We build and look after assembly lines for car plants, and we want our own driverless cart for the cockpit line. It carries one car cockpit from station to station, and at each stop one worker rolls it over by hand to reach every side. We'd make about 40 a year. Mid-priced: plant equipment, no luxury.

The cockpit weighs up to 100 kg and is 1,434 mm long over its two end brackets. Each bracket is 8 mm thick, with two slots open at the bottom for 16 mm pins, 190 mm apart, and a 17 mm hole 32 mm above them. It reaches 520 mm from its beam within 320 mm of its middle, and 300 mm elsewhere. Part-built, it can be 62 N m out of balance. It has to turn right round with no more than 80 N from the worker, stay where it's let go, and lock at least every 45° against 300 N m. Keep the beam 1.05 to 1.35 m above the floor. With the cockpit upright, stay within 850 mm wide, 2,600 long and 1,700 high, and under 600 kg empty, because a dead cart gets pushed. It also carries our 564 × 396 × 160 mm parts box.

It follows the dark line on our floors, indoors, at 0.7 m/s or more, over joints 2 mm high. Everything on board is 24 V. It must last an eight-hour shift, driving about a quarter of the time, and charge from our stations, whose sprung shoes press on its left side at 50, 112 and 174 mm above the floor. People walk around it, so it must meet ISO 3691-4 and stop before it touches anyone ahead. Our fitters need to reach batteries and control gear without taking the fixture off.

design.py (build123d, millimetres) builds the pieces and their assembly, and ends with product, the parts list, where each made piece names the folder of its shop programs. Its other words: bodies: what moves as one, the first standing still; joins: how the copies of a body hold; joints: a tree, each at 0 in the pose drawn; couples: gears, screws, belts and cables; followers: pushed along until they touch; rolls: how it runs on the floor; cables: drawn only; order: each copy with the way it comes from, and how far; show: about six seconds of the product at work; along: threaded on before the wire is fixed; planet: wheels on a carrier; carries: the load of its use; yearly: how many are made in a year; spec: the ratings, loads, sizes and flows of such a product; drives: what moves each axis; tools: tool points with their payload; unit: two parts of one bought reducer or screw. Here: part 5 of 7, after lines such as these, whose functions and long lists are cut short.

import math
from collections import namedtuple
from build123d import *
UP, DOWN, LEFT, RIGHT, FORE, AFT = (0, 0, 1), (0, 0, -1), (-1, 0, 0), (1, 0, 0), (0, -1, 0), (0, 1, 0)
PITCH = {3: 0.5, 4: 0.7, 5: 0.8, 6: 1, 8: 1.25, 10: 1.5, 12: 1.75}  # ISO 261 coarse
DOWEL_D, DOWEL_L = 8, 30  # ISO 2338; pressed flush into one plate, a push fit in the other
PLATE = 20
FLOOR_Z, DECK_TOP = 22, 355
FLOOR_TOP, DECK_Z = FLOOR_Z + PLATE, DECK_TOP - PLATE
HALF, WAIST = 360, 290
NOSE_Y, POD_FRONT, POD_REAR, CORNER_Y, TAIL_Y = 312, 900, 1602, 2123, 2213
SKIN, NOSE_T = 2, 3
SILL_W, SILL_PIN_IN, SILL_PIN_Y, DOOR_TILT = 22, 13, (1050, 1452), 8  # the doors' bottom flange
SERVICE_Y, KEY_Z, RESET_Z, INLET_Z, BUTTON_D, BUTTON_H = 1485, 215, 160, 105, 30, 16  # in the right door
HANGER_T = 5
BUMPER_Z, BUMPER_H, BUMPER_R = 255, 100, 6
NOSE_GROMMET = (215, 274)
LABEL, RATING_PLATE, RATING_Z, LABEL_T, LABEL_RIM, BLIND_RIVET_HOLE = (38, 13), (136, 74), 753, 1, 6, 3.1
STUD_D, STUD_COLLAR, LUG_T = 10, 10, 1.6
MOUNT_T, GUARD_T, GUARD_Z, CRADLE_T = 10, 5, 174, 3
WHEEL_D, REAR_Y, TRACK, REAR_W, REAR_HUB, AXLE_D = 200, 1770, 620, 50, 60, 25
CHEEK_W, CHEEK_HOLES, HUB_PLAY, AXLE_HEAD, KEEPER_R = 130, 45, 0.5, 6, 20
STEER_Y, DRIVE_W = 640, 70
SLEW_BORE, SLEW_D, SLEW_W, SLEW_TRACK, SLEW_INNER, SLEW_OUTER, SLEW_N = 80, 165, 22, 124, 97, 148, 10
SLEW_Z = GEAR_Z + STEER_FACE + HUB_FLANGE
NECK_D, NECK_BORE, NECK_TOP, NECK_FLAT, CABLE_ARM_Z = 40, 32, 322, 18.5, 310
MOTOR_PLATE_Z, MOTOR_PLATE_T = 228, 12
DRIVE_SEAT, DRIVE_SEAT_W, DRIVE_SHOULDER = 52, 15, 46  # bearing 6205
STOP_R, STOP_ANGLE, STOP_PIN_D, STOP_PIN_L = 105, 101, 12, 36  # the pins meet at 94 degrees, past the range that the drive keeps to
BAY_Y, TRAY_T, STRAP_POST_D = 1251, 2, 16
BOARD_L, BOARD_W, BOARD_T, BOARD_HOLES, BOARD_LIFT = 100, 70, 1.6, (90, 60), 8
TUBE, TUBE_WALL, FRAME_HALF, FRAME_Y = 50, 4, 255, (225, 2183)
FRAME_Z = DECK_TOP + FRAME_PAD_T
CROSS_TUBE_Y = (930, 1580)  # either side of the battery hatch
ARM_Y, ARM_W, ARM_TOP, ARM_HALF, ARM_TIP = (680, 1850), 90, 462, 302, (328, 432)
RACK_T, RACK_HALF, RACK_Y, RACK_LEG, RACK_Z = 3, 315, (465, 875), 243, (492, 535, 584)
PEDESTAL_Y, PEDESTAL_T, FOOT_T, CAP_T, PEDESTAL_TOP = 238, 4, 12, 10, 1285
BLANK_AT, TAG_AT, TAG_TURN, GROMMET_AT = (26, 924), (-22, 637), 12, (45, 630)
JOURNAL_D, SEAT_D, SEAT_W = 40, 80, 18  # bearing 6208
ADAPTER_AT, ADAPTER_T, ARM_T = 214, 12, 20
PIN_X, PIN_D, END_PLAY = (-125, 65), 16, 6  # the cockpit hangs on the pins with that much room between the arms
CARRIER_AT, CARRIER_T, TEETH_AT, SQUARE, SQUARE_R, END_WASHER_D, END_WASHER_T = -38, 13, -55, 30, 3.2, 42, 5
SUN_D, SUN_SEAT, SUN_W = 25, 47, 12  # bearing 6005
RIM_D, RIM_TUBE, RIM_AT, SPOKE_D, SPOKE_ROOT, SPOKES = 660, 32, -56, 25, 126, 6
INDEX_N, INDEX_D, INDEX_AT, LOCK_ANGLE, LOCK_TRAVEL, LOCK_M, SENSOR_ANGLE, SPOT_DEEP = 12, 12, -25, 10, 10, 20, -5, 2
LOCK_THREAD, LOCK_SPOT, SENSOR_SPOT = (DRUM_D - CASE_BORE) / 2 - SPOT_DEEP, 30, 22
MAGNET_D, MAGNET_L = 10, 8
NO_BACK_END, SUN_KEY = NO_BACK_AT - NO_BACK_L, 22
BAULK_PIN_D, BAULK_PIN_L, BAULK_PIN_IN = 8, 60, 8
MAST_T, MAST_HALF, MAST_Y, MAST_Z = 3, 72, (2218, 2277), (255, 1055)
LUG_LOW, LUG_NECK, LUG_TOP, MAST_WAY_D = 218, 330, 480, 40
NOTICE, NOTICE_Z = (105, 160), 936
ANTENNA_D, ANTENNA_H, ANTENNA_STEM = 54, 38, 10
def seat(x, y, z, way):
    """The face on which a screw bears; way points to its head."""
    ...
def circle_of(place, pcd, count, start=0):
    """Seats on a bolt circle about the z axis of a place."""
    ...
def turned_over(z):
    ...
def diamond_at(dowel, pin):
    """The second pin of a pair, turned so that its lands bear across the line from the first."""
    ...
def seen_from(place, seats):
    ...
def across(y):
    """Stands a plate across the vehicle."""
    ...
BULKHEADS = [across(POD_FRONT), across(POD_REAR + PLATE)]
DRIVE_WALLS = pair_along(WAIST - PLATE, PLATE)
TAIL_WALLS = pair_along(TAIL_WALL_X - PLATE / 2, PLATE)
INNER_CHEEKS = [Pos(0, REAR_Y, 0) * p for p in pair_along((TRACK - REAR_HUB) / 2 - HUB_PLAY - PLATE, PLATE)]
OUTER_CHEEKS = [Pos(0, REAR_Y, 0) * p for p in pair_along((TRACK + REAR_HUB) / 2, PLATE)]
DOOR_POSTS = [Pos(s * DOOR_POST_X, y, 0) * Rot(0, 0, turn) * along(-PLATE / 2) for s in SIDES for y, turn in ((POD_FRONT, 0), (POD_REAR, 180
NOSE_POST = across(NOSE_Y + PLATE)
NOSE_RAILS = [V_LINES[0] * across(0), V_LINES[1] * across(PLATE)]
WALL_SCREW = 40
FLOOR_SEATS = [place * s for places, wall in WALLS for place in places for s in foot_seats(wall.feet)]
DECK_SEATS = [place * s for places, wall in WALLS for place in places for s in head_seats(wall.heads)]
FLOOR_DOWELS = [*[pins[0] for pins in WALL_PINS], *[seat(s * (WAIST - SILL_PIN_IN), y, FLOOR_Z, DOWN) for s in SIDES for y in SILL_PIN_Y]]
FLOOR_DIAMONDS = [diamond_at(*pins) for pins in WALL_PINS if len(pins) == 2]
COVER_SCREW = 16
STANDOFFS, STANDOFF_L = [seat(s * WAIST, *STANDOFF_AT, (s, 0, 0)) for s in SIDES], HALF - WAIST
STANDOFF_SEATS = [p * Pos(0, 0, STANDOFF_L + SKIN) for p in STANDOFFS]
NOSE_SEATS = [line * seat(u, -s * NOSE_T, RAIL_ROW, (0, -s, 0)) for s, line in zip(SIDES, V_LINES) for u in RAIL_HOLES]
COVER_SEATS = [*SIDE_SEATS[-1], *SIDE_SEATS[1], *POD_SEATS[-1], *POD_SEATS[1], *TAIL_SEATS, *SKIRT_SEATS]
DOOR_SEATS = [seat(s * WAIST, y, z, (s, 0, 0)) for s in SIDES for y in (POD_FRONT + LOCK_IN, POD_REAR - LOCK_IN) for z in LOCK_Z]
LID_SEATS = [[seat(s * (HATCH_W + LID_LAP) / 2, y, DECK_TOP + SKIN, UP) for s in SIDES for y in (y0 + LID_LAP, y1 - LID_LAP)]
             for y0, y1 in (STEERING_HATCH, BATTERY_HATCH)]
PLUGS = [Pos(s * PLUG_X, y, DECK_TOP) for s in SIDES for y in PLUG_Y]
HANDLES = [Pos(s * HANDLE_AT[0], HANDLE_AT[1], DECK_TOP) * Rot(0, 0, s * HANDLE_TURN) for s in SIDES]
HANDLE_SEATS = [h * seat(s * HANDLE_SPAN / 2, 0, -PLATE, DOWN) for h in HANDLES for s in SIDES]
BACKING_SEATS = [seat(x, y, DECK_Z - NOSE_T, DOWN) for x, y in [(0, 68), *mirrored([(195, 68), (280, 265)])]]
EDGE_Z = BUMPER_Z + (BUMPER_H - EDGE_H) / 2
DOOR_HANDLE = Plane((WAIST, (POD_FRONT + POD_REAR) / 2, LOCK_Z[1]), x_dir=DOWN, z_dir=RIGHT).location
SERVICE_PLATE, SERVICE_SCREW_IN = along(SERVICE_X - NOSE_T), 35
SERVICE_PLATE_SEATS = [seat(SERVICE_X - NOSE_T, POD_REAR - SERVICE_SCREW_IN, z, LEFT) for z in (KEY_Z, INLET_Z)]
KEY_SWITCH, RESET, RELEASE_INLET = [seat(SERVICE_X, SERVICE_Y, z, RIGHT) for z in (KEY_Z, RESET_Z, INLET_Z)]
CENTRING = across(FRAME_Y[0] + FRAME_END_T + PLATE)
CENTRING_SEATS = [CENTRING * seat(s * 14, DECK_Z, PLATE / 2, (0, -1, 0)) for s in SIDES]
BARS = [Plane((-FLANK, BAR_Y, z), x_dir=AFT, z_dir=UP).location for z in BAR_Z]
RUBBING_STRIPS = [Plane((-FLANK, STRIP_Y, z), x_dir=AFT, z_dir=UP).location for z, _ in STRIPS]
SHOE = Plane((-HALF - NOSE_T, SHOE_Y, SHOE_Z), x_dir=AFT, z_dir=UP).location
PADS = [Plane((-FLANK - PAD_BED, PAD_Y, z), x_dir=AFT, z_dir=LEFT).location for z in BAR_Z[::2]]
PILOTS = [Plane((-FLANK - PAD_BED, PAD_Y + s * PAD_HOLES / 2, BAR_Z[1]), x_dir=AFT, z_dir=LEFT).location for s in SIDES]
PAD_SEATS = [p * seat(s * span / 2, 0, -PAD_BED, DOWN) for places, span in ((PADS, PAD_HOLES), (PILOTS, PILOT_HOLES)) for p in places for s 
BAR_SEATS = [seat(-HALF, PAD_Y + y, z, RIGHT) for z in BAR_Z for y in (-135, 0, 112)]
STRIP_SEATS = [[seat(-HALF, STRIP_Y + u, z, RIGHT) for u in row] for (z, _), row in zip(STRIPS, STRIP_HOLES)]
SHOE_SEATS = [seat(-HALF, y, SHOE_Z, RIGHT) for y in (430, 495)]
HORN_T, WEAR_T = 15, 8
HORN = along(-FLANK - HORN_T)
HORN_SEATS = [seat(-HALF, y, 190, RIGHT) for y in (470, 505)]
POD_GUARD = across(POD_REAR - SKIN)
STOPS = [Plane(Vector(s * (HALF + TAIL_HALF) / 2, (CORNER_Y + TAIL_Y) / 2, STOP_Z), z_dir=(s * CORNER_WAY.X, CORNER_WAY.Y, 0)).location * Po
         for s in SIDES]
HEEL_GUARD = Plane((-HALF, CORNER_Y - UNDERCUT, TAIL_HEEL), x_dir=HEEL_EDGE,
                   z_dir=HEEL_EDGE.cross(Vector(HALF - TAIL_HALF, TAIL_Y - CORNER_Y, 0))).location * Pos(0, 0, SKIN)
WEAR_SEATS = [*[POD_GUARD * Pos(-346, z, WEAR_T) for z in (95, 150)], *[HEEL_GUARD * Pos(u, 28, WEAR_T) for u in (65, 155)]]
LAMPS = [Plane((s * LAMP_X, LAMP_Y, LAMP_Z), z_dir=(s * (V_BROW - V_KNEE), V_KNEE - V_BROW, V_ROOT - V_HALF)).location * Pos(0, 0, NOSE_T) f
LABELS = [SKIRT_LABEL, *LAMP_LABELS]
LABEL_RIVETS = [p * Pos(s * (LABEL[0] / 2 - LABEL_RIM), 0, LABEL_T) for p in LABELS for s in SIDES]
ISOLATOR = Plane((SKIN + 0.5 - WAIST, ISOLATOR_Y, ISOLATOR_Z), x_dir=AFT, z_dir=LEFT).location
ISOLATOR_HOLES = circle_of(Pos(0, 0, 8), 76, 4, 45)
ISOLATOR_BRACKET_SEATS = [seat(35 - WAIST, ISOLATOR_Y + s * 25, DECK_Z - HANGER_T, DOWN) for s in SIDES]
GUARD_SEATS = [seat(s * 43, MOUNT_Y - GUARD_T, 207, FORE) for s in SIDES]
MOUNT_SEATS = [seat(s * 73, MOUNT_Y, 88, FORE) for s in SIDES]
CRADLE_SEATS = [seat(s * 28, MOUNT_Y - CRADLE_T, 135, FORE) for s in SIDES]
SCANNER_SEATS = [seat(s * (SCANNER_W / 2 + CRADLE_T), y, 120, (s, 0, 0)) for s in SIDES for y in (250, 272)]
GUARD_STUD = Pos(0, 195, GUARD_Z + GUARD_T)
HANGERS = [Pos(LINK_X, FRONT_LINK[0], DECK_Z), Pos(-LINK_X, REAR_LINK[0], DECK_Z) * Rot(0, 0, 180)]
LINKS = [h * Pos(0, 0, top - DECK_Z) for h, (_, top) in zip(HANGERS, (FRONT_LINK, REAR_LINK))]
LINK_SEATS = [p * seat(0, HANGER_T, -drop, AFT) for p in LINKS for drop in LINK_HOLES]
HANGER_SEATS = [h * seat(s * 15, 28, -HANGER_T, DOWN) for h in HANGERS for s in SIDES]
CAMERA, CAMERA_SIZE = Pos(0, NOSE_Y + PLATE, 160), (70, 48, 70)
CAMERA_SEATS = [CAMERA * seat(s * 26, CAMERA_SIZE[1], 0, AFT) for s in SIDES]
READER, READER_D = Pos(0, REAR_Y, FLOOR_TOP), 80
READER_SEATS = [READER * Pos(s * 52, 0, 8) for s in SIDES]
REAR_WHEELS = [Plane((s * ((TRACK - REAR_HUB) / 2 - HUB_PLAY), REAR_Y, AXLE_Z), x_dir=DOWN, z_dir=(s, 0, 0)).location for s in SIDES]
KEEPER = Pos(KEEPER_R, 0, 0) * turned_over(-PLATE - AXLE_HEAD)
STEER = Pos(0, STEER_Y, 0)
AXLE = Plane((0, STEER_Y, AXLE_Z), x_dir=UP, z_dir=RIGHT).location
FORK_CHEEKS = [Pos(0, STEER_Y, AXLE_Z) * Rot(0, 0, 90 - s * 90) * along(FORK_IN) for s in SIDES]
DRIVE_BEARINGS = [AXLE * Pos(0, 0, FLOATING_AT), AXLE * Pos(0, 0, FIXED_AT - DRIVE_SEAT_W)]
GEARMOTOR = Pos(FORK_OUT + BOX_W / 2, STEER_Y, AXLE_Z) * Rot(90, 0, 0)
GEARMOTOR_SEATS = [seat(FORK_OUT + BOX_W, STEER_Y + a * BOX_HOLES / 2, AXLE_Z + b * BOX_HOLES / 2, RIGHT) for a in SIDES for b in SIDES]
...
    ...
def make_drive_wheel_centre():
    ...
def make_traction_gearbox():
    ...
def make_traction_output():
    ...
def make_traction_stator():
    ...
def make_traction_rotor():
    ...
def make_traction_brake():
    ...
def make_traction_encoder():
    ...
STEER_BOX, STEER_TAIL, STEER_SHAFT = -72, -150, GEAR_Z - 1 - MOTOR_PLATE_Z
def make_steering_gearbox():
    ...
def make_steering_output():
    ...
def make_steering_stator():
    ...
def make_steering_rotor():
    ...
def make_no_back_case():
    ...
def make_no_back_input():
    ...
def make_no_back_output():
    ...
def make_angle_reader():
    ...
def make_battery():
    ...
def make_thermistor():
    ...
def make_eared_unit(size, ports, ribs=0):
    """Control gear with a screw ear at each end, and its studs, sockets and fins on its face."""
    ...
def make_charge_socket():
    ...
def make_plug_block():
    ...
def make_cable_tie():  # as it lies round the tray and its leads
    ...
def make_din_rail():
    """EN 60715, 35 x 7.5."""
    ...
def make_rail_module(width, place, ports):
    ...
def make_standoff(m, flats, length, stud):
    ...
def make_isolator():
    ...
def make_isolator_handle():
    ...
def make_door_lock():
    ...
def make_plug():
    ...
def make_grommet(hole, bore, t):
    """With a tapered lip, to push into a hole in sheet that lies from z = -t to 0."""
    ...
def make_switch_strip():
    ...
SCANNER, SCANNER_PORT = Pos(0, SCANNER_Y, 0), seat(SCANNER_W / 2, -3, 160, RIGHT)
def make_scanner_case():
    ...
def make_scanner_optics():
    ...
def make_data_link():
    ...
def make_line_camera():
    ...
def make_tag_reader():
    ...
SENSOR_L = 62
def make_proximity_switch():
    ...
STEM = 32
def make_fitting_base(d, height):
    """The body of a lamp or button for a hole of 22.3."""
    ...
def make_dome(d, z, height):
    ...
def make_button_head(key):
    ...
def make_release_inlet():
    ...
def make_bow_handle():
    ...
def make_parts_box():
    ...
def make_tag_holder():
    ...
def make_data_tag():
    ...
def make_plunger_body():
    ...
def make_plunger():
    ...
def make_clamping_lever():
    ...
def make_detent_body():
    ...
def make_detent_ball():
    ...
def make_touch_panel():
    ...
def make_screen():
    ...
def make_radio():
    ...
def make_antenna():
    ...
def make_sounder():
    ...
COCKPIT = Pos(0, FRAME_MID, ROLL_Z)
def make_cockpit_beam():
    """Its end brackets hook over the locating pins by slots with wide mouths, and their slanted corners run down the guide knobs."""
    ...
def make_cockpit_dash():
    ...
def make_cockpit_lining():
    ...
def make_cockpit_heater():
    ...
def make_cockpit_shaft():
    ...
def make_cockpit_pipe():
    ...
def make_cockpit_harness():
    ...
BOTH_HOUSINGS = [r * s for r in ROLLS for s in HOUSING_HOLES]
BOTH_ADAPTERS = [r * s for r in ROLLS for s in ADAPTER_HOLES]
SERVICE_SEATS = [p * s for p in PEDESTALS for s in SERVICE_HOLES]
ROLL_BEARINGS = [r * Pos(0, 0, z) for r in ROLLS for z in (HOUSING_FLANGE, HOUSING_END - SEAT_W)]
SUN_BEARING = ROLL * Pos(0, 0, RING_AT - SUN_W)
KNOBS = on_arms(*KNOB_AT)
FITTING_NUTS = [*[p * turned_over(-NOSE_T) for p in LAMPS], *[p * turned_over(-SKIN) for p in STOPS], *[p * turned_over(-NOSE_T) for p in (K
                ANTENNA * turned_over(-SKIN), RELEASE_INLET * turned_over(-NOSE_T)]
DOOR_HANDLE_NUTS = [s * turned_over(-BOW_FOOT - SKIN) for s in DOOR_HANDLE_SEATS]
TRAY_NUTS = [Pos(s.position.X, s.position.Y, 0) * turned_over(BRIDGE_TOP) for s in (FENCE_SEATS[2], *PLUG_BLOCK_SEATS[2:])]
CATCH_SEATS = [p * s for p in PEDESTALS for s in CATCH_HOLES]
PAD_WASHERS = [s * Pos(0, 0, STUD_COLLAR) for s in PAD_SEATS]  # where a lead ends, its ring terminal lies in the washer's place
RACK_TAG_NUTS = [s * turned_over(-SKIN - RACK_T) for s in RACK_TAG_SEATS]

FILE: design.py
HANGER_SCREWS = [*HANGER_SEATS, *ISOLATOR_BRACKET_SEATS]
WEAR_NUTS = [s * turned_over(-WEAR_T - SKIN) for s in WEAR_SEATS]
SENSOR_ENTRIES = [p * SENSOR_ENTRY for p in PEDESTALS]
NOSE_ENTRY = seat(NOSE_GROMMET[0], NOSE_Y - NOSE_T, NOSE_GROMMET[1], FORE)
PEDESTAL_PLUGS = [p * on_inner_face(*GROMMET_AT) for p in PEDESTALS]
WHEEL_MIDDLES = [p * Pos(0, 0, HUB_PLAY + REAR_HUB / 2) for p in REAR_WHEELS]
BOARD_FEET = [s * Pos(0, 0, -BOARD_T - BOARD_LIFT) for s in BOARD_SEATS]
OUTPUT_SHAFT = PINION * Pos(0, 0, -STEER_SHAFT)


def copies(piece, places):
    return [place * piece for place in places]


if __name__ == "__main__":
    assembly = Compound(children=[
        FLOOR * make_floor_plate(),  # Floor plate-1
        DECK * make_deck(),  # Deck-1
        *copies(make_bulkhead(), BULKHEADS),  # Bulkhead
        *copies(make_drive_wall(), DRIVE_WALLS),  # Drive wall
        *copies(make_tail_wall(), TAIL_WALLS),  # Tail wall
        NOSE_POST * make_nose_post(),  # Nose post-1
        *copies(make_nose_rail(), NOSE_RAILS),  # Nose rail
        *copies(make_door_post(), DOOR_POSTS),  # Door post
        *copies(make_inner_cheek(), INNER_CHEEKS),  # Inner cheek
        *copies(make_outer_cheek(), OUTER_CHEEKS),  # Outer cheek
        *copies(make_dowel(DOWEL_D, DOWEL_L), [p * turned_over(0) for p in FLOOR_DOWELS]),  # Floor dowel
        *copies(make_diamond_pin(DOWEL_L), [p * turned_over(0) for p in FLOOR_DIAMONDS]),  # Floor diamond pin
        *copies(make_button_screw(8, WALL_SCREW), FLOOR_SEATS),  # Floor screw
        *copies(make_sunk_screw(8, WALL_SCREW), DECK_SEATS),  # Deck screw
        Pos(0, 0, DECK_TOP) * make_steering_lid(),  # Steering lid-1
        Pos(0, 0, DECK_TOP) * make_battery_lid(),  # Battery lid-1
        *copies(make_button_screw(5, 12), [*LID_SEATS[0], *LID_SEATS[1]]),  # Lid screw
        *copies(make_plug(), PLUGS),  # Deck plug
        *copies(make_loop_handle(), HANDLES),  # Loop handle
        *copies(make_cap_screw(8, 30), HANDLE_SEATS),  # Handle screw
        CENTRING * make_centring_block(),  # Centring block-1
        *copies(make_cap_screw(6, 35), CENTRING_SEATS),  # Centring screw

        *copies(make_rear_axle(), REAR_WHEELS),  # Rear axle
        *copies(make_cap_screw(6, 20), [p * KEEPER for p in REAR_WHEELS]),  # Keeper screw
        *copies(make_rear_wheel_bearings(), WHEEL_MIDDLES),  # Rear wheel bearings
        *copies(make_rear_wheel_centre(), WHEEL_MIDDLES),  # Rear wheel centre
        *copies(make_tread(REAR_W), WHEEL_MIDDLES),  # Rear wheel tread

        BRIDGE * make_bridge(),  # Bridge-1
        *copies(make_dowel(DOWEL_D, DOWEL_L), [p * turned_over(0) for p in BRIDGE_PINS]),  # Bridge dowel
        *copies(make_cap_screw(8, WALL_SCREW), BRIDGE_SEATS),  # Bridge screw

        STEER * Pos(0, 0, SLEW_Z) * make_slewing_outer_ring(),  # Slewing outer ring-1
        STEER * Pos(0, 0, SLEW_Z) * make_slewing_inner_ring(),  # Slewing inner ring-1
        *copies(make_cap_screw(5, 30), OUTER_SEATS),  # Outer ring screw
        STEER * make_steering_hub(),  # Steering hub-1
        GEAR_AT * make_steering_gear(),  # Steering gear-1
        *copies(make_sunk_screw(5, 40), INNER_SEATS),  # Inner ring screw
        *copies(make_dowel(STOP_PIN_D, STOP_PIN_L), STOP_PINS),  # Stop pin
        LOOP * make_washer(NECK_D, 64, 8),  # Angle ring-1
        ANGLE_READER * make_angle_reader(),  # Angle reader-1
        *copies(make_cap_screw(4, 25), ANGLE_READER_SEATS),  # Angle reader screw
        STEER_MOTOR * make_motor_plate(),  # Motor plate-1
        *copies(make_motor_post(), MOTOR_POSTS),  # Motor post
        *copies(make_cap_screw(8, 75), MOTOR_POST_SEATS),  # Motor post screw
        STEER_MOTOR * make_steering_gearbox(),  # Steering gearbox-1
        STEER_MOTOR * make_steering_stator(),  # Steering stator-1
        STEER_MOTOR * make_steering_rotor(),  # Steering rotor-1
        OUTPUT_SHAFT * make_steering_output(),  # Steering output-1
        *copies(make_sunk_screw(5, 20), STEER_MOTOR_SEATS),  # Steering motor screw
        PINION * make_steering_pinion(),  # Steering pinion-1
        PINION * Pos(0, 0, PINION_W / 2) * make_key(PINION_BORE, 16),  # Pinion key-1
        PINION * Pos(0, 0, PINION_W) * make_washer(5.5, 22, 3),  # Pinion washer-1
        PINION * Pos(0, 0, PINION_W + 3) * make_cap_screw(5, 12),  # Pinion screw-1
        FORK_AT * make_fork_crown(),  # Fork crown-1
        *copies(make_dowel(DOWEL_D, DOWEL_L), [p * turned_over(0) for p in CROWN_PINS[::2]]),  # Crown dowel
        *copies(make_diamond_pin(DOWEL_L), [diamond_at(*pair) * turned_over(0) for pair in (CROWN_PINS[:2], CROWN_PINS[2:])]),  # Crown diamond pin
        *copies(make_cap_screw(8, 35), FORK_SEATS),  # Fork screw
        *copies(make_fork_cheek(), FORK_CHEEKS),  # Fork cheek
        *copies(make_sunk_screw(8, WALL_SCREW), CHEEK_SEATS),  # Cheek screw
        *copies(make_outer_ring(33.6, DRIVE_SEAT, DRIVE_SEAT_W), DRIVE_BEARINGS),  # Axle bearing outer ring
        *copies(make_inner_ring(AXLE_D, 33.6, DRIVE_SEAT_W), DRIVE_BEARINGS),  # Axle bearing inner ring
        AXLE * make_drive_axle(),  # Drive axle-1
        AXLE * Pos(0, 0, DRIVE_W / 2) * make_axle_spacer(),  # Axle spacer-1
        *copies(make_key(AXLE_D, AXLE_KEY), [AXLE * Pos(0, 0, z) for z in AXLE_KEYS]),  # Axle key
        AXLE * make_drive_wheel_centre(),  # Drive wheel centre-1
        AXLE * make_tread(DRIVE_W),  # Drive wheel tread-1
        *copies(make_washer(9, 36, AXLE_WASHER_T), [AXLE * p for p in AXLE_ENDS]),  # Axle washer
        *copies(make_cap_screw(8, 20), [AXLE * s for s in AXLE_SEATS]),  # Axle screw
        GEARMOTOR * make_traction_gearbox(),  # Traction gearbox-1
        AXLE * Pos(0, 0, AXLE_KEYS[1]) * make_traction_output(),  # Traction output-1
        GEARMOTOR * make_traction_stator(),  # Traction stator-1
        GEARMOTOR * make_traction_rotor(),  # Traction rotor-1
        GEARMOTOR * make_traction_brake(),  # Traction brake-1
        GEARMOTOR * make_traction_encoder(),  # Traction encoder-1
        *copies(make_cap_screw(8, 100), GEARMOTOR_SEATS),  # Gearmotor screw
        CABLE_GUARD * make_cable_guard(),  # Cable guard-1
        *copies(make_button_screw(5, 12), CABLE_GUARD_SEATS),  # Cable guard screw
        CABLE_ARM * make_cable_arm(),  # Cable arm-1
        LOOP * make_loop_drum(),  # Loop drum-1
        LOOP_FLOOR * make_loop_floor(),  # Loop floor-1
        LOOP * make_loop_fence(),  # Loop fence-1
        *copies(make_sunk_screw(4, 16), [*LOOP_DRUM_SEATS, *LOOP_FLOOR_SEATS]),  # Loop screw
        *copies(make_sunk_screw(4, 35), FENCE_SEATS),  # Fence screw
        *copies(make_cable_clamp(), CABLE_CLAMPS),  # Cable clamp
        *copies(make_button_screw(4, 16), CABLE_CLAMP_SEATS[:4]),  # Cable clamp screw

        BAY * make_battery_tray(),  # Battery tray-1
        *copies(make_battery(), BATTERIES),  # Battery
        *copies(make_battery_pad(), CUSHIONS),  # Battery pad
        THERMISTOR * make_thermistor(),  # Thermistor-1
        *copies(make_strap_post(), STRAP_POSTS),  # Strap post
        *copies(make_button_screw(8, WALL_SCREW), STRAP_POST_SEATS),  # Strap post screw
        STRAP * make_battery_strap(),  # Battery strap-1
        *copies(make_cap_screw(8, 20), STRAP_SEATS),  # Strap screw
        BAY * make_power_subplate(),  # Power subplate-1
        BAY * make_signal_subplate(),  # Signal subplate-1
        *copies(make_button_screw(6, 16), [*TRAY_SEATS, *SUBPLATE_SEATS[-1], *SUBPLATE_SEATS[1]]),  # Bay screw
        *copies(make_eared_unit(SERVO, SERVO_PORTS, 7), SERVOS),  # Servo drive
        *copies(make_eared_unit(CONTACTOR, CONTACTOR_PORTS), CONTACTORS),  # Contactor
        FUSE_AT * make_eared_unit(FUSE, FUSE_PORTS),  # Main fuse-1
        BUSBAR_AT * make_eared_unit(BUSBAR, BUSBAR_PORTS),  # Return busbar-1
        SMALL_FUSE_AT * make_eared_unit(SMALL_FUSE, PAIR_PORTS),  # Release fuse-1
        CHARGE_SOCKET_AT * make_charge_socket(),  # Charge socket-1
        *copies(make_cap_screw(4, 10), [*GEAR_SEATS, *PLUG_BLOCK_SEATS[2:]]),  # Control gear screw
        DIN_RAIL * make_din_rail(),  # DIN rail-1
        *copies(make_button_screw(5, 8), DIN_SEATS),  # DIN rail screw
        CONTROLLER_AT * make_rail_module(130, CONTROLLER_AT, CONTROLLER),  # Controller-1
        SAFETY_AT * make_rail_module(112, SAFETY_AT, SAFETY),  # Safety controller-1
        CONVERTER_AT * make_rail_module(50, CONVERTER_AT, CONVERTER),  # Converter-1
        *copies(make_standoff(3, 5.5, BOARD_LIFT, 6), BOARD_FEET),  # Board standoff
        BOARD * make_interface_board(),  # Interface board-1
        *copies(make_cap_screw(3, 6), BOARD_SEATS),  # Board screw
        CAMERA * make_line_camera(),  # Line camera-1
        *copies(make_cap_screw(6, 60), CAMERA_SEATS),  # Camera screw
        READER * make_tag_reader(),  # Tag reader-1
        *copies(make_cap_screw(6, 20), READER_SEATS),  # Tag reader screw
        WAY * make_harness_tray(),  # Harness tray-1
        *copies(make_button_screw(5, 16), WAY_SEATS),  # Tray screw
        *copies(make_button_screw(4, 30), CABLE_CLAMP_SEATS[4:]),  # Tray clamp screw
        *copies(make_cable_tie(), TIES),  # Cable tie
        *copies(make_plug_block(), PLUG_BLOCKS),  # Plug block
        SERVICE_PLATE * make_service_plate(),  # Service plate-1
        *copies(make_button_screw(6, 16), SERVICE_PLATE_SEATS),  # Service plate screw
        KEY_SWITCH * make_fitting_base(BUTTON_D, BUTTON_H),  # Release switch-1
        KEY_SWITCH * make_button_head(key=True),  # Release lock-1
        RESET * make_fitting_base(BUTTON_D, BUTTON_H),  # Reset body-1
        RESET * make_button_head(key=False),  # Reset button-1
        RELEASE_INLET * make_release_inlet(),  # Release inlet-1

        Location() * make_nose_panel(),  # Nose panel-1
        *copies(make_button_screw(6, COVER_SCREW), NOSE_SEATS),  # Nose screw
        NOSE_ENTRY * make_grommet(30, 24, NOSE_T),  # Nose grommet-1
        Location() * make_skirt(),  # Skirt-1
        *copies(make_label_plate(), LABELS),  # Label plate
        *copies(make_blind_rivet(LABEL_T + NOSE_T), LABEL_RIVETS),  # Label rivet
        *copies(make_standoff(6, 10, STANDOFF_L, 10), STANDOFFS),  # Panel standoff
        *copies(make_button_screw(6, 12), STANDOFF_SEATS),  # Standoff screw
        Location() * make_left_side_panel(),  # Left side panel-1
        Location() * make_right_side_panel(),  # Right side panel-1
        Location() * make_left_pod_cover(),  # Left pod cover-1
        Location() * make_right_pod_cover(),  # Right pod cover-1
        Location() * make_tail_cover(),  # Tail cover-1
        *copies(make_button_screw(6, COVER_SCREW), COVER_SEATS),  # Cover screw
        Location() * make_left_door(),  # Left door-1
        Location() * make_right_door(),  # Right door-1
        *copies(make_door_lock(), DOOR_SEATS),  # Door lock
        Location() * make_isolator_bracket(),  # Isolator bracket-1
        ISOLATOR * make_isolator(),  # Isolator-1
        ISOLATOR * make_isolator_handle(),  # Isolator handle-1
        *copies(make_button_screw(4, 12), [ISOLATOR * s for s in ISOLATOR_HOLES]),  # Isolator screw
        Location() * make_bumper_backing(),  # Bumper backing-1
        *copies(make_button_screw(6, 12), BACKING_SEATS),  # Backing screw
        Pos(0, 0, EDGE_Z) * make_switch_strip(),  # Switch strip-1
        Pos(0, 0, BUMPER_Z) * make_bumper(),  # Bumper-1
        *copies(make_power_bar(), BARS[::2]),  # Power bar
        BARS[1] * make_pilot_bar(),  # Pilot bar-1
        *copies(make_power_pad(), PADS),  # Power pad
        *copies(make_pilot_pad(), PILOTS),  # Pilot pad
        *copies(make_pad_sleeve(), PAD_SEATS),  # Pad sleeve
        *copies(make_washer(6.4, 12, LUG_T), PAD_WASHERS),  # Pad washer
        *copies(make_cap_screw(6, 35), [p * Pos(0, 0, LUG_T) for p in PAD_WASHERS]),  # Pad screw
        *copies(make_tapping_screw(4.2, 13), [*BAR_SEATS, *HORN_SEATS, *SHOE_SEATS]),  # Bar screw
        RUBBING_STRIPS[0] * make_upper_strip(),  # Upper strip-1
        RUBBING_STRIPS[1] * make_lower_strip(),  # Lower strip-1
        SHOE * make_ramp_shoe(),  # Ramp shoe-1
        HORN * make_ramp_horn(),  # Ramp horn-1
        *copies(make_tapping_screw(3.5, 9.5), [*STRIP_SEATS[0], *STRIP_SEATS[1]]),  # Strip screw
        POD_GUARD * make_pod_guard(),  # Pod guard-1
        HEEL_GUARD * make_heel_guard(),  # Heel guard-1
        *copies(make_sunk_screw(5, 16), WEAR_SEATS),  # Wear plate screw
        *copies(make_nut(5, 8, 4.7), WEAR_NUTS),  # Wear plate nut
        *copies(make_fitting_base(50, 10), LAMPS),  # Lamp base
        *copies(make_dome(50, 10, 29), LAMPS),  # Lamp dome
        *copies(make_fitting_base(50, 8), STOPS),  # Stop button body
        *copies(make_dome(86, 8, 36), STOPS),  # Stop button head
        *copies(make_nut(22, 27, 3), FITTING_NUTS),  # Panel nut

        MOUNT * make_scanner_mount(),  # Scanner mount-1
        *copies(make_button_screw(8, 30), MOUNT_SEATS),  # Mount screw
        Location() * make_scanner_guard(),  # Scanner guard-1
        *copies(make_hexagon_bolt(8, 35), GUARD_SEATS),  # Guard bolt
        GUARD_STUD * make_guard_stud(),  # Guard stud-1
        GUARD_STUD * turned_over(-GUARD_T) * make_sunk_screw(5, 16),  # Stud screw-1
        Location() * make_scanner_cradle(),  # Scanner cradle-1
        *copies(make_button_screw(5, 12), [*CRADLE_SEATS, *SCANNER_SEATS]),  # Scanner screw
        SCANNER * make_scanner_case(),  # Scanner case-1
        SCANNER * make_scanner_optics(),  # Scanner optics-1
        *copies(make_link_hanger(), HANGERS),  # Link hanger
        *copies(make_button_screw(6, 16), HANGER_SCREWS),  # Hanger screw
        *copies(make_data_link(), LINKS),  # Data link
        *copies(make_button_screw(5, 12), LINK_SEATS),  # Link screw

        FRAME_RAILS[0] * make_left_frame_rail(),  # Left frame rail-1
        FRAME_RAILS[1] * make_right_frame_rail(),  # Right frame rail-1
        *copies(make_cross_tube(), [Pos(0, y, FRAME_Z + TUBE / 2) * Rot(0, 0, 90) for y in CROSS_TUBE_Y]),  # Cross tube
        *copies(make_frame_end(), ENDS),  # Frame end
        *copies(make_sole_plate(), [e * SOLE for e in ENDS]),  # Sole plate
        *copies(make_frame_pad(), FRAME_PADS),  # Frame pad
        *copies(make_hexagon_bolt(12, 30), FRAME_SEATS),  # Frame bolt
        *copies(make_cross_arm(), [Pos(0, y, 0) for y in ARM_Y]),  # Cross arm
        REST * make_column_rest(),  # Column rest-1
        *copies(make_cap_screw(6, 16), REST_SEATS),  # Rest screw
        REST_PAD * make_rest_pad(),  # Rest pad-1
        *copies(make_sunk_screw(5, 20), REST_PAD_SEATS),  # Rest pad screw
        *copies(make_rivet_nut(), RIVET_NUTS),  # Rivet nut
        *copies(make_bow_handle(), [*BOWS, DOOR_HANDLE]),  # Bow handle
        *copies(make_cap_screw(8, 40), BOW_SEATS),  # Bow screw
        *copies(make_cap_screw(8, 35), DOOR_HANDLE_SEATS),  # Door handle screw
        *copies(make_nut(8, 13, 6.8), DOOR_HANDLE_NUTS),  # Door handle nut
        *copies(make_rack_end(), [RACK_END, across(RACK_Y[1])]),  # Rack end
        *copies(make_rack_side(), RACK_HALVES),  # Rack side
        *copies(make_rack_guide(), RACK_HALVES),  # Rack guide
        *copies(make_rack_clip(), CLIPS),  # Rack clip
        *copies(make_cap_screw(8, 30), CLIP_SEATS),  # Clip screw
        RACK_TAG * make_rack_tag(),  # Rack tag-1
        *copies(make_button_screw(5, 12), RACK_TAG_SEATS),  # Rack tag screw
        *copies(make_nut(5, 8, 4.7), RACK_TAG_NUTS),  # Rack tag nut
        Pos(0, RACK_MID, RACK_Z[1]) * make_parts_box(),  # Parts box-1

        PEDESTALS[0] * PEDESTAL_FACE * make_front_pedestal_face(),  # Front pedestal face-1
        PEDESTALS[1] * PEDESTAL_FACE * make_rear_pedestal_face(),  # Rear pedestal face-1
        *copies(make_pedestal_shell(), PEDESTALS),  # Pedestal shell
        *copies(make_pedestal_foot(), [p * FOOT for p in PEDESTALS]),  # Pedestal foot
        *copies(make_pedestal_cap(), [p * CAP_AT for p in PEDESTALS]),  # Pedestal cap
        *copies(make_head_plate(), [r * Pos(0, 0, PEDESTAL_T) for r in ROLLS]),  # Head plate
        *copies(make_baulk_ring(), ROLLS),  # Baulk ring
        *copies(make_cap_screw(10, 20), FOOT_SEATS),  # Foot screw
        *copies(make_dowel(DOWEL_D, FOOT_PIN_L), [p * FOOT_PINS[0] for p in PEDESTALS]),  # Foot dowel
        *copies(make_diamond_pin(FOOT_PIN_L), [p * diamond_at(*FOOT_PINS) for p in PEDESTALS]),  # Foot diamond pin
        *copies(make_service_cover(), [p * across(0) for p in PEDESTALS]),  # Service cover
        PEDESTALS[0] * across(0) * Pos(*BLANK_AT, 0) * make_blanking_plate(),  # Blanking plate-1
        TAG * make_tag_holder(),  # Tag holder-1
        TAG * make_data_tag(),  # Data tag-1
        *copies(make_button_screw(4, 8), [*SERVICE_SEATS, *BLANK_SEATS, TAG_SEAT, *PLUG_BLOCK_SEATS[:2]]),  # Pedestal screw
        RATING_AT * make_rating_plate(),  # Rating plate-1
        *copies(make_blind_rivet(LABEL_T + PEDESTAL_T), RATING_RIVETS),  # Rating plate rivet
        *copies(make_grommet(25, 12, PEDESTAL_T), PEDESTAL_PLUGS),  # Pedestal grommet

        *copies(make_grommet(ENTRY_D, 10, PEDESTAL_T), SENSOR_ENTRIES),  # Sensor grommet
        *copies(make_latch_keeper(), [p * CATCH_AT for p in PEDESTALS]),  # Latch keeper
        *copies(make_cap_screw(10, 30), CATCH_SEATS),  # Latch keeper screw
        PLUNGER * make_plunger_body(),  # Plunger body-1
        PLUNGER * make_plunger(),  # Plunger-1
        LOCK_SENSOR * make_proximity_switch(),  # Proximity switch-1
        SENSOR_NUT * make_nut(12, 18, 6),  # Switch nut-1

        *copies(make_bearing_housing(), ROLLS),  # Bearing housing
        *copies(make_sunk_screw(10, 40), BOTH_HOUSINGS),  # Housing screw
        ROLL * make_case_back(),  # Case back-1
        ROLLS[1] * make_housing_spacer(),  # Housing spacer-1
        *copies(make_outer_ring(52.6, SEAT_D, SEAT_W), ROLL_BEARINGS),  # Trunnion bearing outer ring
        *copies(make_inner_ring(JOURNAL_D, 52.6, SEAT_W), ROLL_BEARINGS),  # Trunnion bearing inner ring
        *copies(make_bearing_sleeve(), ROLLS),  # Bearing sleeve
        *copies(make_trunnion(), ROLLS),  # Trunnion
        ROLL * make_planet_carrier(),  # Planet carrier-1
        ROLL * MAGNET * turned_over(0) * make_dowel(MAGNET_D, MAGNET_L),  # Travel magnet-1
        ROLLS[1] * make_end_collar(),  # End collar-1
        ROLLS[1] * make_friction_ring(),  # Friction ring-1
        ROLL * END_SEAT * make_sunk_washer(),  # Carrier washer-1
        *copies(make_sunk_screw(8, 20), [r * END_SEAT for r in ROLLS]),  # Trunnion end screw
        *copies(make_planet(), PLANETS),  # Planet
        *copies(make_washer(PLANET_PIN_D + 0.02, BUSH_D, 15), [p * Pos(0, 0, TEETH_AT + 0.5) for p in PLANETS]),  # Planet bush
        *copies(make_planet_pin(), PLANETS),  # Planet pin
        ROLL * make_ring_gear(),  # Ring gear-1
        ROLL * make_case_lid(),  # Case lid-1
        *copies(make_sunk_screw(6, 45), [ROLL * s for s in RING_HOLES]),  # Case screw
        ROLL * make_sun_shaft(),  # Sun shaft-1
        SUN_BEARING * make_outer_ring(32, SUN_SEAT, SUN_W),  # Sun bearing outer ring-1
        SUN_BEARING * make_inner_ring(SUN_D, 32, SUN_W),  # Sun bearing inner ring-1
        ROLL * Pos(0, 0, SUN_KEY_AT) * make_key(SUN_D, SUN_KEY),  # Sun key-1
        ROLL * make_no_back_case(),  # No-back case-1
        ROLL * make_no_back_input(),  # No-back input-1
        ROLL * make_no_back_output(),  # No-back output-1
        *copies(make_button_screw(6, 20), [ROLL * s for s in NO_BACK_SEATS]),  # No-back screw
        ROLL * Pos(0, 0, HUB_KEY_AT) * make_key(SUN_D, SUN_KEY),  # Hub key-1
        ROLL * make_hub(),  # Hub-1
        ROLL * make_hub_ring(),  # Hub ring-1
        ROLL * make_hub_disc(),  # Hub disc-1
        ROLL * HUB_DISC_SEAT * make_sunk_screw(8, 25),  # Hub end screw-1
        *copies(make_button_screw(5, 16), [ROLL * s for s in HUB_DISC_HOLES]),  # Hub disc screw
        *copies(make_cap_screw(6, 16), [ROLL * s for s in HUB_HOLES]),  # Hub screw
        ROLL * make_star(),  # Star-1
        *copies(make_spoke(), SPOKE_PLACES),  # Spoke
        ROLL * Pos(0, 0, RIM_AT) * make_rim(),  # Rim-1
        *copies(make_adapter_plate(), ADAPTERS),  # Adapter plate
        *copies(make_cap_screw(10, 30), BOTH_ADAPTERS),  # Adapter screw
        *copies(make_adapter_arm(), ARMS),  # Adapter arm
        *copies(make_cap_screw(10, 30), ARM_SEATS),  # Arm screw
        *copies(make_dowel(PIN_D, 45), [p * Pos(0, 0, -ARM_T) for p in BEAM_PINS]),  # Locating pin
        *copies(make_guide_knob(), KNOBS),  # Guide knob
        *copies(make_sunk_screw(8, 30), [k * Pos(0, 0, KNOB_T) for k in KNOBS]),  # Knob screw
        *copies(make_latch_barrel(), LATCHES),  # Latch barrel
        *copies(make_latch_bolt(), BOLTS),  # Latch bolt
        *copies(make_dowel(BAULK_PIN_D, BAULK_PIN_L), [p * BAULK_PIN for p in BOLTS]),  # Baulk pin
        *copies(make_clamping_lever(), [p * LEVER_SEAT for p in BOLTS]),  # Clamping lever
        *copies(make_detent_body(), [p * DETENT for p in LATCHES]),  # Detent body
        *copies(make_detent_ball(), [p * BALL_AT for p in LATCHES]),  # Detent ball

        Location() * make_mast(),  # Mast-1
        across(MAST_Y[0] + MAST_T) * make_mast_back(),  # Mast back-1
        *copies(make_button_screw(8, 25), MAST_SEATS),  # Mast screw
        Location() * make_head_shell(),  # Head shell-1
        Location() * make_head_back(),  # Head back-1
        PANEL_AT * make_touch_panel(),  # Touch panel-1
        PANEL_AT * make_screen(),  # Screen-1
        PANEL_AT * make_panel_clamp(),  # Panel clamp-1
        RADIO_AT * make_radio(),  # Radio-1
        ANTENNA * make_antenna(),  # Antenna-1
        on_mast(MAST_Y[1], NOTICE_Z) * make_notice_plate(),  # Notice plate-1
        CARD_AT * make_card_rail(),  # Card rail-1
        SOUNDER_AT * make_sounder(),  # Sounder-1
        *copies(make_button_screw(4, 10), [*PANEL_SEATS, *HEAD_SEATS, *SOUNDER_SEATS]),  # Head screw
        *copies(make_button_screw(4, 8), [*HEAD_BACK_SEATS, *NECK_SEATS]),  # Head back screw
        *copies(make_clinch_nut(), [*CLINCH_NUTS, *TRAY_NUTS]),  # Clinch nut
        *copies(make_grommet(MAST_WAY_D, 32, SKIN), MAST_WAYS),  # Mast grommet

        COCKPIT * make_cockpit_beam(),  # Cockpit beam-1
        COCKPIT * make_cockpit_dash(),  # Cockpit dash-1
        COCKPIT * make_cockpit_lining(),  # Cockpit lining-1
        COCKPIT * make_cockpit_heater(),  # Cockpit heater-1
        COCKPIT * make_cockpit_shaft(),  # Cockpit shaft-1
        *copies(make_cockpit_pipe(), [COCKPIT, COCKPIT * Pos(-8, 0, -26)]),  # Cockpit pipe
        COCKPIT * make_cockpit_harness(),  # Cockpit harness-1
    ])


# ---------------------------------------------------------------- product

ALUMINIUM, SHEET, STEEL, STAINLESS, GALVANISED = "aluminium 6061-T6", "steel DC01", "mild steel S235", "stainless steel 304", "galvanised steel DX51D"
YELLOW, BLACK, GREEN = "#f2be0a paint", "#1d1e22 plastic", "#2f7d68 plastic"
MADE = [
    (ALUMINIUM, "aluminium", ["Floor plate", "Deck", "Bulkhead", "Drive wall", "Tail wall", "Nose post", "Nose rail", "Door post", "Inner cheek", "Outer cheek",
                              "Steering lid", "Battery lid",
                              "Bridge", "Steering hub", "Motor plate", "Motor post", "Fork crown", "Fork cheek", "Scanner mount", "Column rest",
                              "Adapter plate", "Housing spacer", "Strap post"]),
    (ALUMINIUM, "#24262c anodised aluminium", ["Case back", "Case lid", "Hub disc"]),
    ("aluminium 7075-T6", "#24262c anodised aluminium", ["Hub"]),
    ("aluminium 5052-H32", "aluminium", ["Power subplate", "Signal subplate", "Harness tray", "Rating plate", "Label plate", "Notice plate"]),
    ("aluminium 6063-T6", "aluminium", ["Card rail"]),
    (SHEET, YELLOW, ["Nose panel", "Skirt", "Left side panel", "Right side panel", "Left pod cover", "Right pod cover", "Tail cover", "Left door", "Right door",
                     "Service cover",
                     "Mast", "Mast back", "Head shell", "Head back", "Cross arm"]),
    (STEEL, YELLOW, ["Left frame rail", "Right frame rail", "Cross tube", "Frame end", "Sole plate", "Frame pad", "Front pedestal face", "Rear pedestal face",
                     "Pedestal shell", "Pedestal foot",
                     "Pedestal cap", "Head plate", "Baulk ring", "Star", "Spoke", "Rim"]),
    (STEEL, "zinc steel", ["Link hanger", "Isolator bracket", "Adapter arm"]),
    (STEEL, "blackened steel", ["Bearing sleeve", "Latch keeper"]),
    (GALVANISED, "zinc steel", ["Bumper backing", "Battery tray", "Battery strap", "Panel clamp", "Cable guard", "Cable arm", "Service plate"]),
    (STAINLESS, "stainless steel", ["Loop handle", "Scanner guard", "Guard stud", "Scanner cradle", "Rack end", "Rack side", "Rack guide", "Rack tag",
                                    "Blanking plate", "Hub ring"]),
    (STAINLESS, "#2a2b2e paint", ["Rack clip"]),
    ("steel C45", "blackened steel", ["Steering gear", "Steering pinion", "Axle spacer", "Bearing housing", "End collar", "Planet", "Ring gear"]),
    ("steel C45", "zinc steel", ["Latch barrel"]),
    ("alloy steel 42CrMo4", "blackened steel", ["Rear axle", "Drive axle", "Trunnion", "Sun shaft", "Planet carrier", "Planet pin", "Latch bolt"]),
    ("HDPE", GREEN, ["Power bar", "Pilot bar", "Upper strip", "Lower strip"]),
    ("acetal (POM)", BLACK, ["Ramp shoe", "Ramp horn", "Pod guard", "Heel guard", "Centring block", "Guide knob", "Rest pad", "Cable clamp",
                             "Loop drum", "Loop floor", "Loop fence"]),
    ("copper", "copper", ["Power pad", "Pilot pad"]),
    ("brass C360", "brass", ["Pad sleeve"]),
    ("foam", "#33353c rubber", ["Bumper", "Battery pad"]),
    ("felt", "grey felt", ["Friction ring"]),
    ("FR4", "green plastic", ["Interface board"]),
]
# Every screw in the steered drive, the rear axles, the roll axis and the latches goes in with medium thread locker
SCREWS = {
    "ISO7380 M8x40": ["Floor screw", "Strap post screw"], "ISO7380 M8x30": ["Mount screw"], "ISO7380 M8x25": ["Mast screw"], "ISO7380 M6x20": ["No-back screw"],
    "ISO7380 M6x16": ["Bay screw", "Nose screw", "Cover screw", "Hanger screw", "Service plate screw"], "ISO7380 M6x12": ["Backing screw", "Standoff screw"],
    "ISO7380 M5x16": ["Hub disc screw", "Tray screw"], "ISO7380 M5x12": ["Lid screw", "Scanner screw", "Link screw", "Rack tag screw", "Cable guard screw"],
    "ISO7380 M5x8": ["DIN rail screw"], "ISO7380 M4x30": ["Tray clamp screw"], "ISO7380 M4x16": ["Cable clamp screw"],
    "ISO7380 M4x12": ["Isolator screw"], "ISO7380 M4x10": ["Head screw"], "ISO7380 M4x8": ["Pedestal screw", "Head back screw"],
    "ISO10642 M10x40": ["Housing screw"], "ISO10642 M8x40": ["Deck screw", "Cheek screw"],
    "ISO10642 M8x30": ["Knob screw"],
    "ISO10642 M8x25": ["Hub end screw"], "ISO10642 M8x20": ["Trunnion end screw"], "ISO10642 M6x45": ["Case screw"], "ISO10642 M5x40": ["Inner ring screw"],
    "ISO10642 M5x20": ["Steering motor screw", "Rest pad screw"], "ISO10642 M5x16": ["Stud screw", "Wear plate screw"],
    "ISO10642 M4x35": ["Fence screw"], "ISO10642 M4x16": ["Loop screw"],
    "ISO4032 M8": ["Door handle nut"], "ISO4032 M5": ["Wear plate nut", "Rack tag nut"], "ISO4035 M12x1": ["Switch nut"], "CLINCH M4": ["Clinch nut"], "ISO7089 M6": ["Pad washer"],
    "ISO4762 M10x30": ["Adapter screw", "Arm screw", "Latch keeper screw"], "ISO4762 M10x20": ["Foot screw"], "ISO4762 M8x100": ["Gearmotor screw"],
    "ISO4762 M8x75": ["Motor post screw"],
    "ISO4762 M8x40": ["Bridge screw", "Bow screw"], "ISO4762 M8x35": ["Fork screw", "Door handle screw"], "ISO4762 M8x30": ["Handle screw", "Clip screw"],
    "ISO4762 M8x20": ["Axle screw", "Strap screw"],
    "ISO4762 M6x60": ["Camera screw"], "ISO4762 M6x35": ["Centring screw", "Pad screw"], "ISO4762 M6x20": ["Tag reader screw", "Keeper screw"],
    "ISO4762 M6x16": ["Rest screw", "Hub screw"],
    "ISO4762 M5x30": ["Outer ring screw"], "ISO4762 M5x12": ["Pinion screw"], "ISO4762 M4x25": ["Angle reader screw"], "ISO4762 M4x10": ["Control gear screw"],
    "ISO4762 M3x6": ["Board screw"],
    "ISO4017 M12x30": ["Frame bolt"], "ISO4017 M8x35": ["Guard bolt"], "TAPPING 4.2x13": ["Bar screw"], "TAPPING 3.5x9.5": ["Strip screw"],
    "ISO2338 12x36": ["Stop pin"], "ISO2338 16x45": ["Locating pin"], "ISO2338 8x20": ["Foot dowel"], "ISO2338 8x60": ["Baulk pin"],
    "ISO2338 8x30": ["Floor dowel", "Bridge dowel", "Crown dowel"],
    "BEARING 6205": ["Axle bearing outer ring", "Axle bearing inner ring"], "BEARING 6005": ["Sun bearing outer ring", "Sun bearing inner ring"],
}


def bought(name, material, finish, grams, *threads, **more):
    return {"bought": name, "material": material, "finish": finish, "grams": grams, **({"threads": list(threads)} if threads else {}), **more}


def thread(d, pitch, z0, z1, male=True, place=Location()):
    return {"male": male, "d": d, "pitch": pitch, "from": tuple((place * Pos(0, 0, z0)).position), "to": tuple((place * Pos(0, 0, z1)).position)}


def tapped(m, seats, start, end):
    return [thread(m, PITCH[m], -start, -end, False, s) for s in seats]


REAR_WHEEL = "load wheel 200 x 50, antistatic polyurethane on a ribbed iron centre, two sealed bearings for an axle of 25, 850 kg"
DRIVE_WHEEL = "antistatic polyurethane drive wheel 200 x 70, keyed bore 25, cast iron, 1000 kg"
SLEWING = "bolted crossed roller bearing 80 x 165 x 22, static 50.9 kN"
TRACTION = "brushless motor 24 V 400 W 3000 rpm on a helical-bevel gearbox 40:1, hollow shaft 25, with spring-applied brake 2 N m and sine-cosine safety encoder"
STEERING = "brushless motor 24 V 100 W 3000 rpm on a planetary gearbox 62 mm 40:1, 15 N m"
ROLL_BEARING = "sealed ball bearing 6208-2RS, 40 x 80 x 18"
NO_BACK = "flanged wrap-spring no-back brake, self-locking to 100 N m both ways, drag 2 N m, input shaft 25 in a double-row bearing, keyed output bore 25"
INDEXER = "index plunger M20x1.5, pin 12, travel 10, with rest position and a 24 V sensor for its pin"
BALL_DETENT, BLIND_RIVET = "slotted spring plunger M10 x 19 with a ball of 6, stroke 2, 20 to 40 N", "blind rivet 3 x 8, dome, aluminium, grip 3.5 to 5"
RELEASE, RESET_UNIT = "key switch 22 mm, 2 positions, 2 changeover contacts 24 V 6 A and 1 NC", "push button 22 mm, blue, 1 NO, 24 V"
LASER = "safety laser scanner 24 V 4 W, 270 degrees, 102 x 116 x 105"
LAMP, STOP = "LED dome indicator 24 V 1 W for a 22 mm hole", "emergency stop palm button 22 mm, 86 mm head, latching, 2 NC"
SWITCH, SCREEN_UNIT, DATA_TAG = "battery isolator 48 V 100 A, 2 positions", "touch panel 4 inch with four keys, 24 V 3 W", "RFID data tag in its holder"
LOAD = "car cockpit module, the workpiece"
BOUGHT = {
    "Rear wheel centre": bought(REAR_WHEEL, "cast iron", "dark grey paint", 2989),
    "Rear wheel tread": bought(REAR_WHEEL, "polyurethane", "#26221f rubber", 392),
    "Rear wheel bearings": bought(REAR_WHEEL, "bearing steel", "steel", 299),
    "Drive wheel centre": bought(DRIVE_WHEEL, "cast iron", "dark grey paint", 4400),
    "Drive wheel tread": bought(DRIVE_WHEEL, "polyurethane", "#26221f rubber", 550),
    "Slewing outer ring": bought(SLEWING, "bearing steel", "ground steel", 1479),
    "Slewing inner ring": bought(SLEWING, "bearing steel", "ground steel", 1121, *tapped(5, circle_of(turned_over(0), SLEW_INNER, SLEW_N), 0, SLEW_W)),
    "Traction gearbox": bought(TRACTION, "aluminium", "#5b6f8a paint", 3200),
    "Traction output": bought(TRACTION, "steel", "steel", 500),
    "Traction stator": bought(TRACTION, "aluminium", "black paint", 1700),
    "Traction rotor": bought(TRACTION, "steel", "steel", 800),
    "Traction brake": bought(TRACTION, "steel", "zinc steel", 700),
    "Traction encoder": bought(TRACTION, "aluminium", "black paint", 120),
    "Steering gearbox": bought(STEERING, "steel", "steel", 1100, *tapped(5, seen_from(STEER_MOTOR, STEER_MOTOR_SEATS), MOTOR_PLATE_T, MOTOR_PLATE_T + 12)),
    "Steering output": bought(STEERING, "steel", "steel", 300, *tapped(5, [Pos(0, 0, STEER_SHAFT + PINION_W)], 0.5, 13.5)),
    "Steering stator": bought(STEERING, "aluminium", "black paint", 650),
    "Steering rotor": bought(STEERING, "steel", "steel", 280),
    "Angle ring": bought("magnet ring 64, bore 40, for an absolute encoder", "steel", "steel", 120),
    "Angle reader": bought("absolute magnetic encoder reader 24 V, 18 bit, two-channel for safety", "aluminium", "black paint", 45),
    "Pinion key": bought("round-ended key 5 x 5 x 16 to DIN 6885", "steel C45", "bright steel", 3),
    "Axle key": bought("round-ended key 8 x 7 x 50 to DIN 6885", "steel C45", "bright steel", 21),
    **{name: bought("round-ended key 8 x 7 x 22 to DIN 6885", "steel C45", "bright steel", 9) for name in ("Hub key", "Sun key")},
    **{name: bought("diamond locating pin 8 m6 x 30, head 7.9 x 12", "hardened steel", "steel", 10) for name in ("Floor diamond pin", "Crown diamond pin")},
    "Foot diamond pin": bought("diamond locating pin 8 m6 x 20, head 7.9 x 12", "hardened steel", "steel", 6),
    "Pinion washer": bought("shaft end washer 5.5 x 22 x 3", "steel", "zinc steel", 8),
    "Axle washer": bought("shaft end washer 9 x 36 x 3", "steel", "zinc steel", 22),
    "Carrier washer": bought("countersunk shaft end washer 9 x 42 x 5", "steel", "blackened steel", 48),
    "Rivet nut": bought("blind rivet nut M8, flat head, sheet 3-5.5, steel", "zinc steel", "zinc steel", 7.3, thread(8, 1.25, *RIVET_THREAD, False)),
    "Trunnion bearing outer ring": bought(ROLL_BEARING, "bearing steel", "steel", 250),
    "Trunnion bearing inner ring": bought(ROLL_BEARING, "bearing steel", "steel", 120),
    "Planet bush": bought("wrapped composite bush 16 x 18 x 15", "bronze", "bronze", 6),
    "Plunger body": bought(INDEXER, "zinc steel", "blackened steel", 80, thread(LOCK_M, 1.5, -1, -LOCK_THREAD)),
    "Plunger": bought(INDEXER, "steel pin, blackened, with a pa6 knob", BLACK, 90),
    "Clamping lever": bought("gear lever handle 10 x 160 with stud M8x11 and a black grip", "steel", BLACK, 130, thread(8, 1.25, 0, -11)),
    "Detent body": bought(BALL_DETENT, "mild steel", "blackened steel", 8.89, thread(10, 1.5, -19, 0)),
    "Detent ball": bought(BALL_DETENT, "hardened steel", "hardened steel", 0.883),
    "No-back case": bought(NO_BACK, "steel", "blackened steel", 1550),
    "No-back input": bought(NO_BACK, "hardened steel", "steel", 460, *tapped(8, [HUB_DISC_SEAT], HUB_DISC_T + 0.5, 27.5)),
    "No-back output": bought(NO_BACK, "hardened steel", "steel", 140),
    "Travel magnet": bought("rod magnet 10 x 8 in a brass sleeve, for setting into steel", "brass", "brass", 5),
    "Battery": bought("sealed lead battery 12 V 75 Ah, M6 terminals, two carrying handles", "ABS", "#4a4d52 plastic", 23500),
    "Thermistor": bought("battery temperature sensor NTC 10k, self-adhesive", "PA6", BLACK, 10),
    "Servo drive": bought("servo drive 24 V, 25 A rated, 50 A peak, with precharge, logic supply input, safe torque off and CAN", "aluminium", "#3a3f47 paint", 650),
    "Contactor": bought("DC contactor 80 A, coil 24 V with diode, mirror contact", "PA6-GF30 V0", "grey plastic", 350),
    "Main fuse": bought("strip fuse 60 A in its covered holder", "PA6-GF30 V0", BLACK, 90),
    "Return busbar": bought("covered busbar 100 A, seven studs", "PA6-GF30 V0", "blue plastic", 150),
    "Release fuse": bought("blade fuse 3 A in its covered holder", "PA6-GF30 V0", BLACK, 25),
    "Charge socket": bought("keyed two-pole charging socket 24 V 50 A, touch-proof", "PC V0", "red plastic", 70),
    "Plug block": bought("junction block 24 V with six keyed M12 sockets", "PBT-GF30", BLACK, 60),
    "Cable tie": bought("cable tie 4.8 x 200, nylon, 220 N", "pa66", "black nylon", 1.45, flexible=True),
    "Release switch": bought(RELEASE, "PA6-GF30", BLACK, 60, thread(22, 1.5, 0, -STEM)),
    "Release lock": bought(RELEASE, "zinc", "chrome", 15),
    "Reset body": bought(RESET_UNIT, "PA6-GF30", BLACK, 35, thread(22, 1.5, 0, -STEM)),
    "Reset button": bought(RESET_UNIT, "PC", "blue plastic", 3),
    "Release inlet": bought("keyed two-pole inlet 24 V 5 A for a 22 mm hole", "PA6-GF30", BLACK, 30, thread(22, 1.5, 0, -STEM)),
    "DIN rail": bought("mounting rail EN 60715 35 x 7.5 x 400", "steel", "zinc steel", 130),
    "Controller": bought("programmable controller 24 V 12 W with CAN and Ethernet, rail clip", "PC-ABS V0", "#55606b plastic", 500),
    "Safety controller": bought("safety controller 24 V 8 W with safe direction and safely limited speed, two-channel inputs and outputs of 2 A, rail clip",
                                "PC-ABS V0", "yellow plastic", 550),
    "Converter": bought("fused DC/DC converter 24 V to 24 V 120 W, rail clip", "aluminium", "aluminium", 500),
    "Board standoff": bought("hexagon standoff M3 x 8, male and female", "brass", "brass", 2, thread(3, 0.5, 0, -6),
                             thread(3, 0.5, BOARD_LIFT, BOARD_LIFT - 6, False)),
    "Panel standoff": bought("hexagon standoff M6 x 70, male and female", "steel", "zinc steel", 48, thread(6, 1, 0, -10),
                             thread(6, 1, STANDOFF_L, STANDOFF_L - 12, False)),
    "Label rivet": bought(BLIND_RIVET, "aluminium AlMg3.5", "aluminium", 0.37, set=True),
    "Rating plate rivet": bought(BLIND_RIVET, "aluminium AlMg3.5", "aluminium", 0.37, set=True),
    "Isolator": bought(SWITCH, "PA6-GF30 V0", BLACK, 260),
    "Isolator handle": bought(SWITCH, "PA6-GF30", BLACK, 40),
    "Line camera": bought("line-following camera 24 V 6 W with white lamps, CAN", "aluminium", "#2d5d3a paint", 250),
    "Tag reader": bought("RFID floor tag reader 24 V 2 W", "PBT-GF30", "orange plastic", 260),
    "Proximity switch": bought("magnetic proximity switch M12x1, 24 V, normally open", "brass", "#c8372d plastic", 30, thread(12, 1, 0, SENSOR_L - 8)),
    "Switch strip": bought("safety switch strip 1090 x 94 x 4, two-channel, active round its corners", "TPE", "black rubber", 480),
    "Scanner case": bought(LASER, "aluminium", "#e3c916 paint", 450),
    "Scanner optics": bought(LASER, "PC", "#111216 plastic", 350, *tapped(5, seen_from(SCANNER, SCANNER_SEATS), CRADLE_T, 14)),
    "Data link": bought("optical data transceiver 24 V 3 W", "aluminium", "#c4c2c4 paint", 550, *tapped(5, seen_from(LINKS[0], LINK_SEATS[:2]), HANGER_T, 15)),
    "Lamp base": bought(LAMP, "PC", BLACK, 35, thread(22, 1.5, 0, -STEM)),
    "Lamp dome": bought(LAMP, "PC", "#a9a897 plastic", 20),
    "Stop button body": bought(STOP, "PA6-GF30", "yellow plastic", 70, thread(22, 1.5, 0, -STEM)),
    "Stop button head": bought(STOP, "PC", "#c4202a plastic", 50),
    "Panel nut": bought("thin panel nut M22x1.5, hexagon 27, 3 thick, brass", "brass", "nickel", 6, thread(22, 1.5, 0, 3, False)),
    "Touch panel": bought(SCREEN_UNIT, "PC-ABS", "#6d717c plastic", 330, *tapped(4, seen_from(PANEL_AT, PANEL_SEATS), SKIN, 12)),
    "Screen": bought(SCREEN_UNIT, "PC", "#c9d4ff plastic", 30),
    "Radio": bought("WLAN client with twin antennas and a socket for a third, 24 V 3 W", "PC", BLACK, 90, *tapped(4, seen_from(RADIO_AT, HEAD_SEATS[:2]), SKIN, 13)),
    "Antenna": bought("WLAN dome antenna 54 x 38 for a 22 mm hole, with its coaxial lead", "ASA", "#e4e4ea plastic", 60, thread(22, 1.5, 0, -ANTENNA_STEM)),
    "Sounder": bought("panel sounder with flashing lamp, 24 V 2 W", "PC", "#d5d5dc plastic", 130),
    "Door lock": bought("screw lock M8, head 28, square drive 8", "zinc", "chrome", 28, thread(8, 1.25, 0, -18)),
    "Deck plug": bought("ribbed hole plug 50 mm, flat head 58", "LDPE", BLACK, 9),
    "Nose grommet": bought("push-in grommet, hole 30, bore 24, sheet 3", "rubber EPDM", "black rubber", 4),
    "Pedestal grommet": bought("push-in grommet, hole 25, bore 12, sheet 4", "rubber EPDM", "grey rubber", 5),
    "Sensor grommet": bought("push-in grommet, hole 16, bore 10, sheet 4", "rubber EPDM", "black rubber", 2),
    "Mast grommet": bought("push-in grommet, hole 40, bore 32, sheet 2", "rubber EPDM", "black rubber", 6),
    "Bow handle": bought("bow handle, holes 132 apart, counterbored for M8", "PA6-GF30", "#2c2d31 plastic", 95),
    "Parts box": bought("conductive parts box 564 x 396 x 160", "PP", "#24252a plastic", 1900),
    "Tag holder": bought(DATA_TAG, "aluminium", "aluminium", 45),
    "Data tag": bought(DATA_TAG, "PA6", "#3b3c42 plastic", 10),
    "Cockpit beam": bought(LOAD, "steel", "#2a2b30 paint", 22000, prop=True),
    "Cockpit dash": bought(LOAD, "PP", "#2b2c33 plastic", 48000, prop=True),
    "Cockpit lining": bought(LOAD, "PP", "#b9b8c6 plastic", 3000, prop=True),
    "Cockpit heater": bought(LOAD, "PP", "#17181b plastic", 21000, prop=True),
    "Cockpit shaft": bought(LOAD, "steel", "steel", 4000, prop=True),
    "Cockpit pipe": bought(LOAD, "aluminium", "aluminium", 500, prop=True),
    "Cockpit harness": bought(LOAD, "PVC", "#5c6070 plastic", 900, prop=True),
}
PIECES = {
    **{name: {"folder": name.lower().replace(" ", "_"), "material": material, "finish": finish} for material, finish, names in MADE for name in names},
    **{name: {"bought": size, "finish": "steel" if size.startswith(("BEARING", "ISO2338")) else "zinc steel"} for size, names in SCREWS.items()
       for name in names},
    **BOUGHT,
}


def one(*pieces, n=1):
    return [f"{piece}-{n}" for piece in pieces]


def run(piece, last, first=1):
    return [f"{piece}-{k}" for k in range(first, last + 1)]


def joined(kind, pieces, to):
    return [[piece, other, kind] for piece in pieces for other in to]


def put(names, way=UP, travel=60, **more):
    return {"put": [names] if isinstance(names, str) else names, "from": tuple(way), "travel": travel, **more}


def outward(place):
    return tuple(round(v, 4) + 0.0 for v in Plane(place).z_dir)


def screw_in(piece, seats, travel, first=1):
    """One step for each direction in which these screws go in."""
    ways = {}
    for k, s in enumerate(seats, first):
        ways.setdefault(outward(s), []).append(f"{piece}-{k}")
    return [put(names, way, travel) for way, names in ways.items()]


def aside(name, base, *steps):
    return {"group": name, "steps": [{"put": [base] if isinstance(base, str) else base}, *steps]}


def cover_screws(seats):
    return screw_in("Cover screw", seats, 25, COVER_SEATS.index(seats[0]) + 1)


def hang_door(copy, s):
    lean = {"at": (s * (WAIST - 2 * SKIN), BAY_Y, FLOOR_TOP + SKIN), "axis": AFT, "angle": s * DOOR_TILT}
    return {"put": [copy], "turn": lean, "path": [(0, 0, DOWEL_L - PLATE + 1), (s * 110, 0, 0)]}
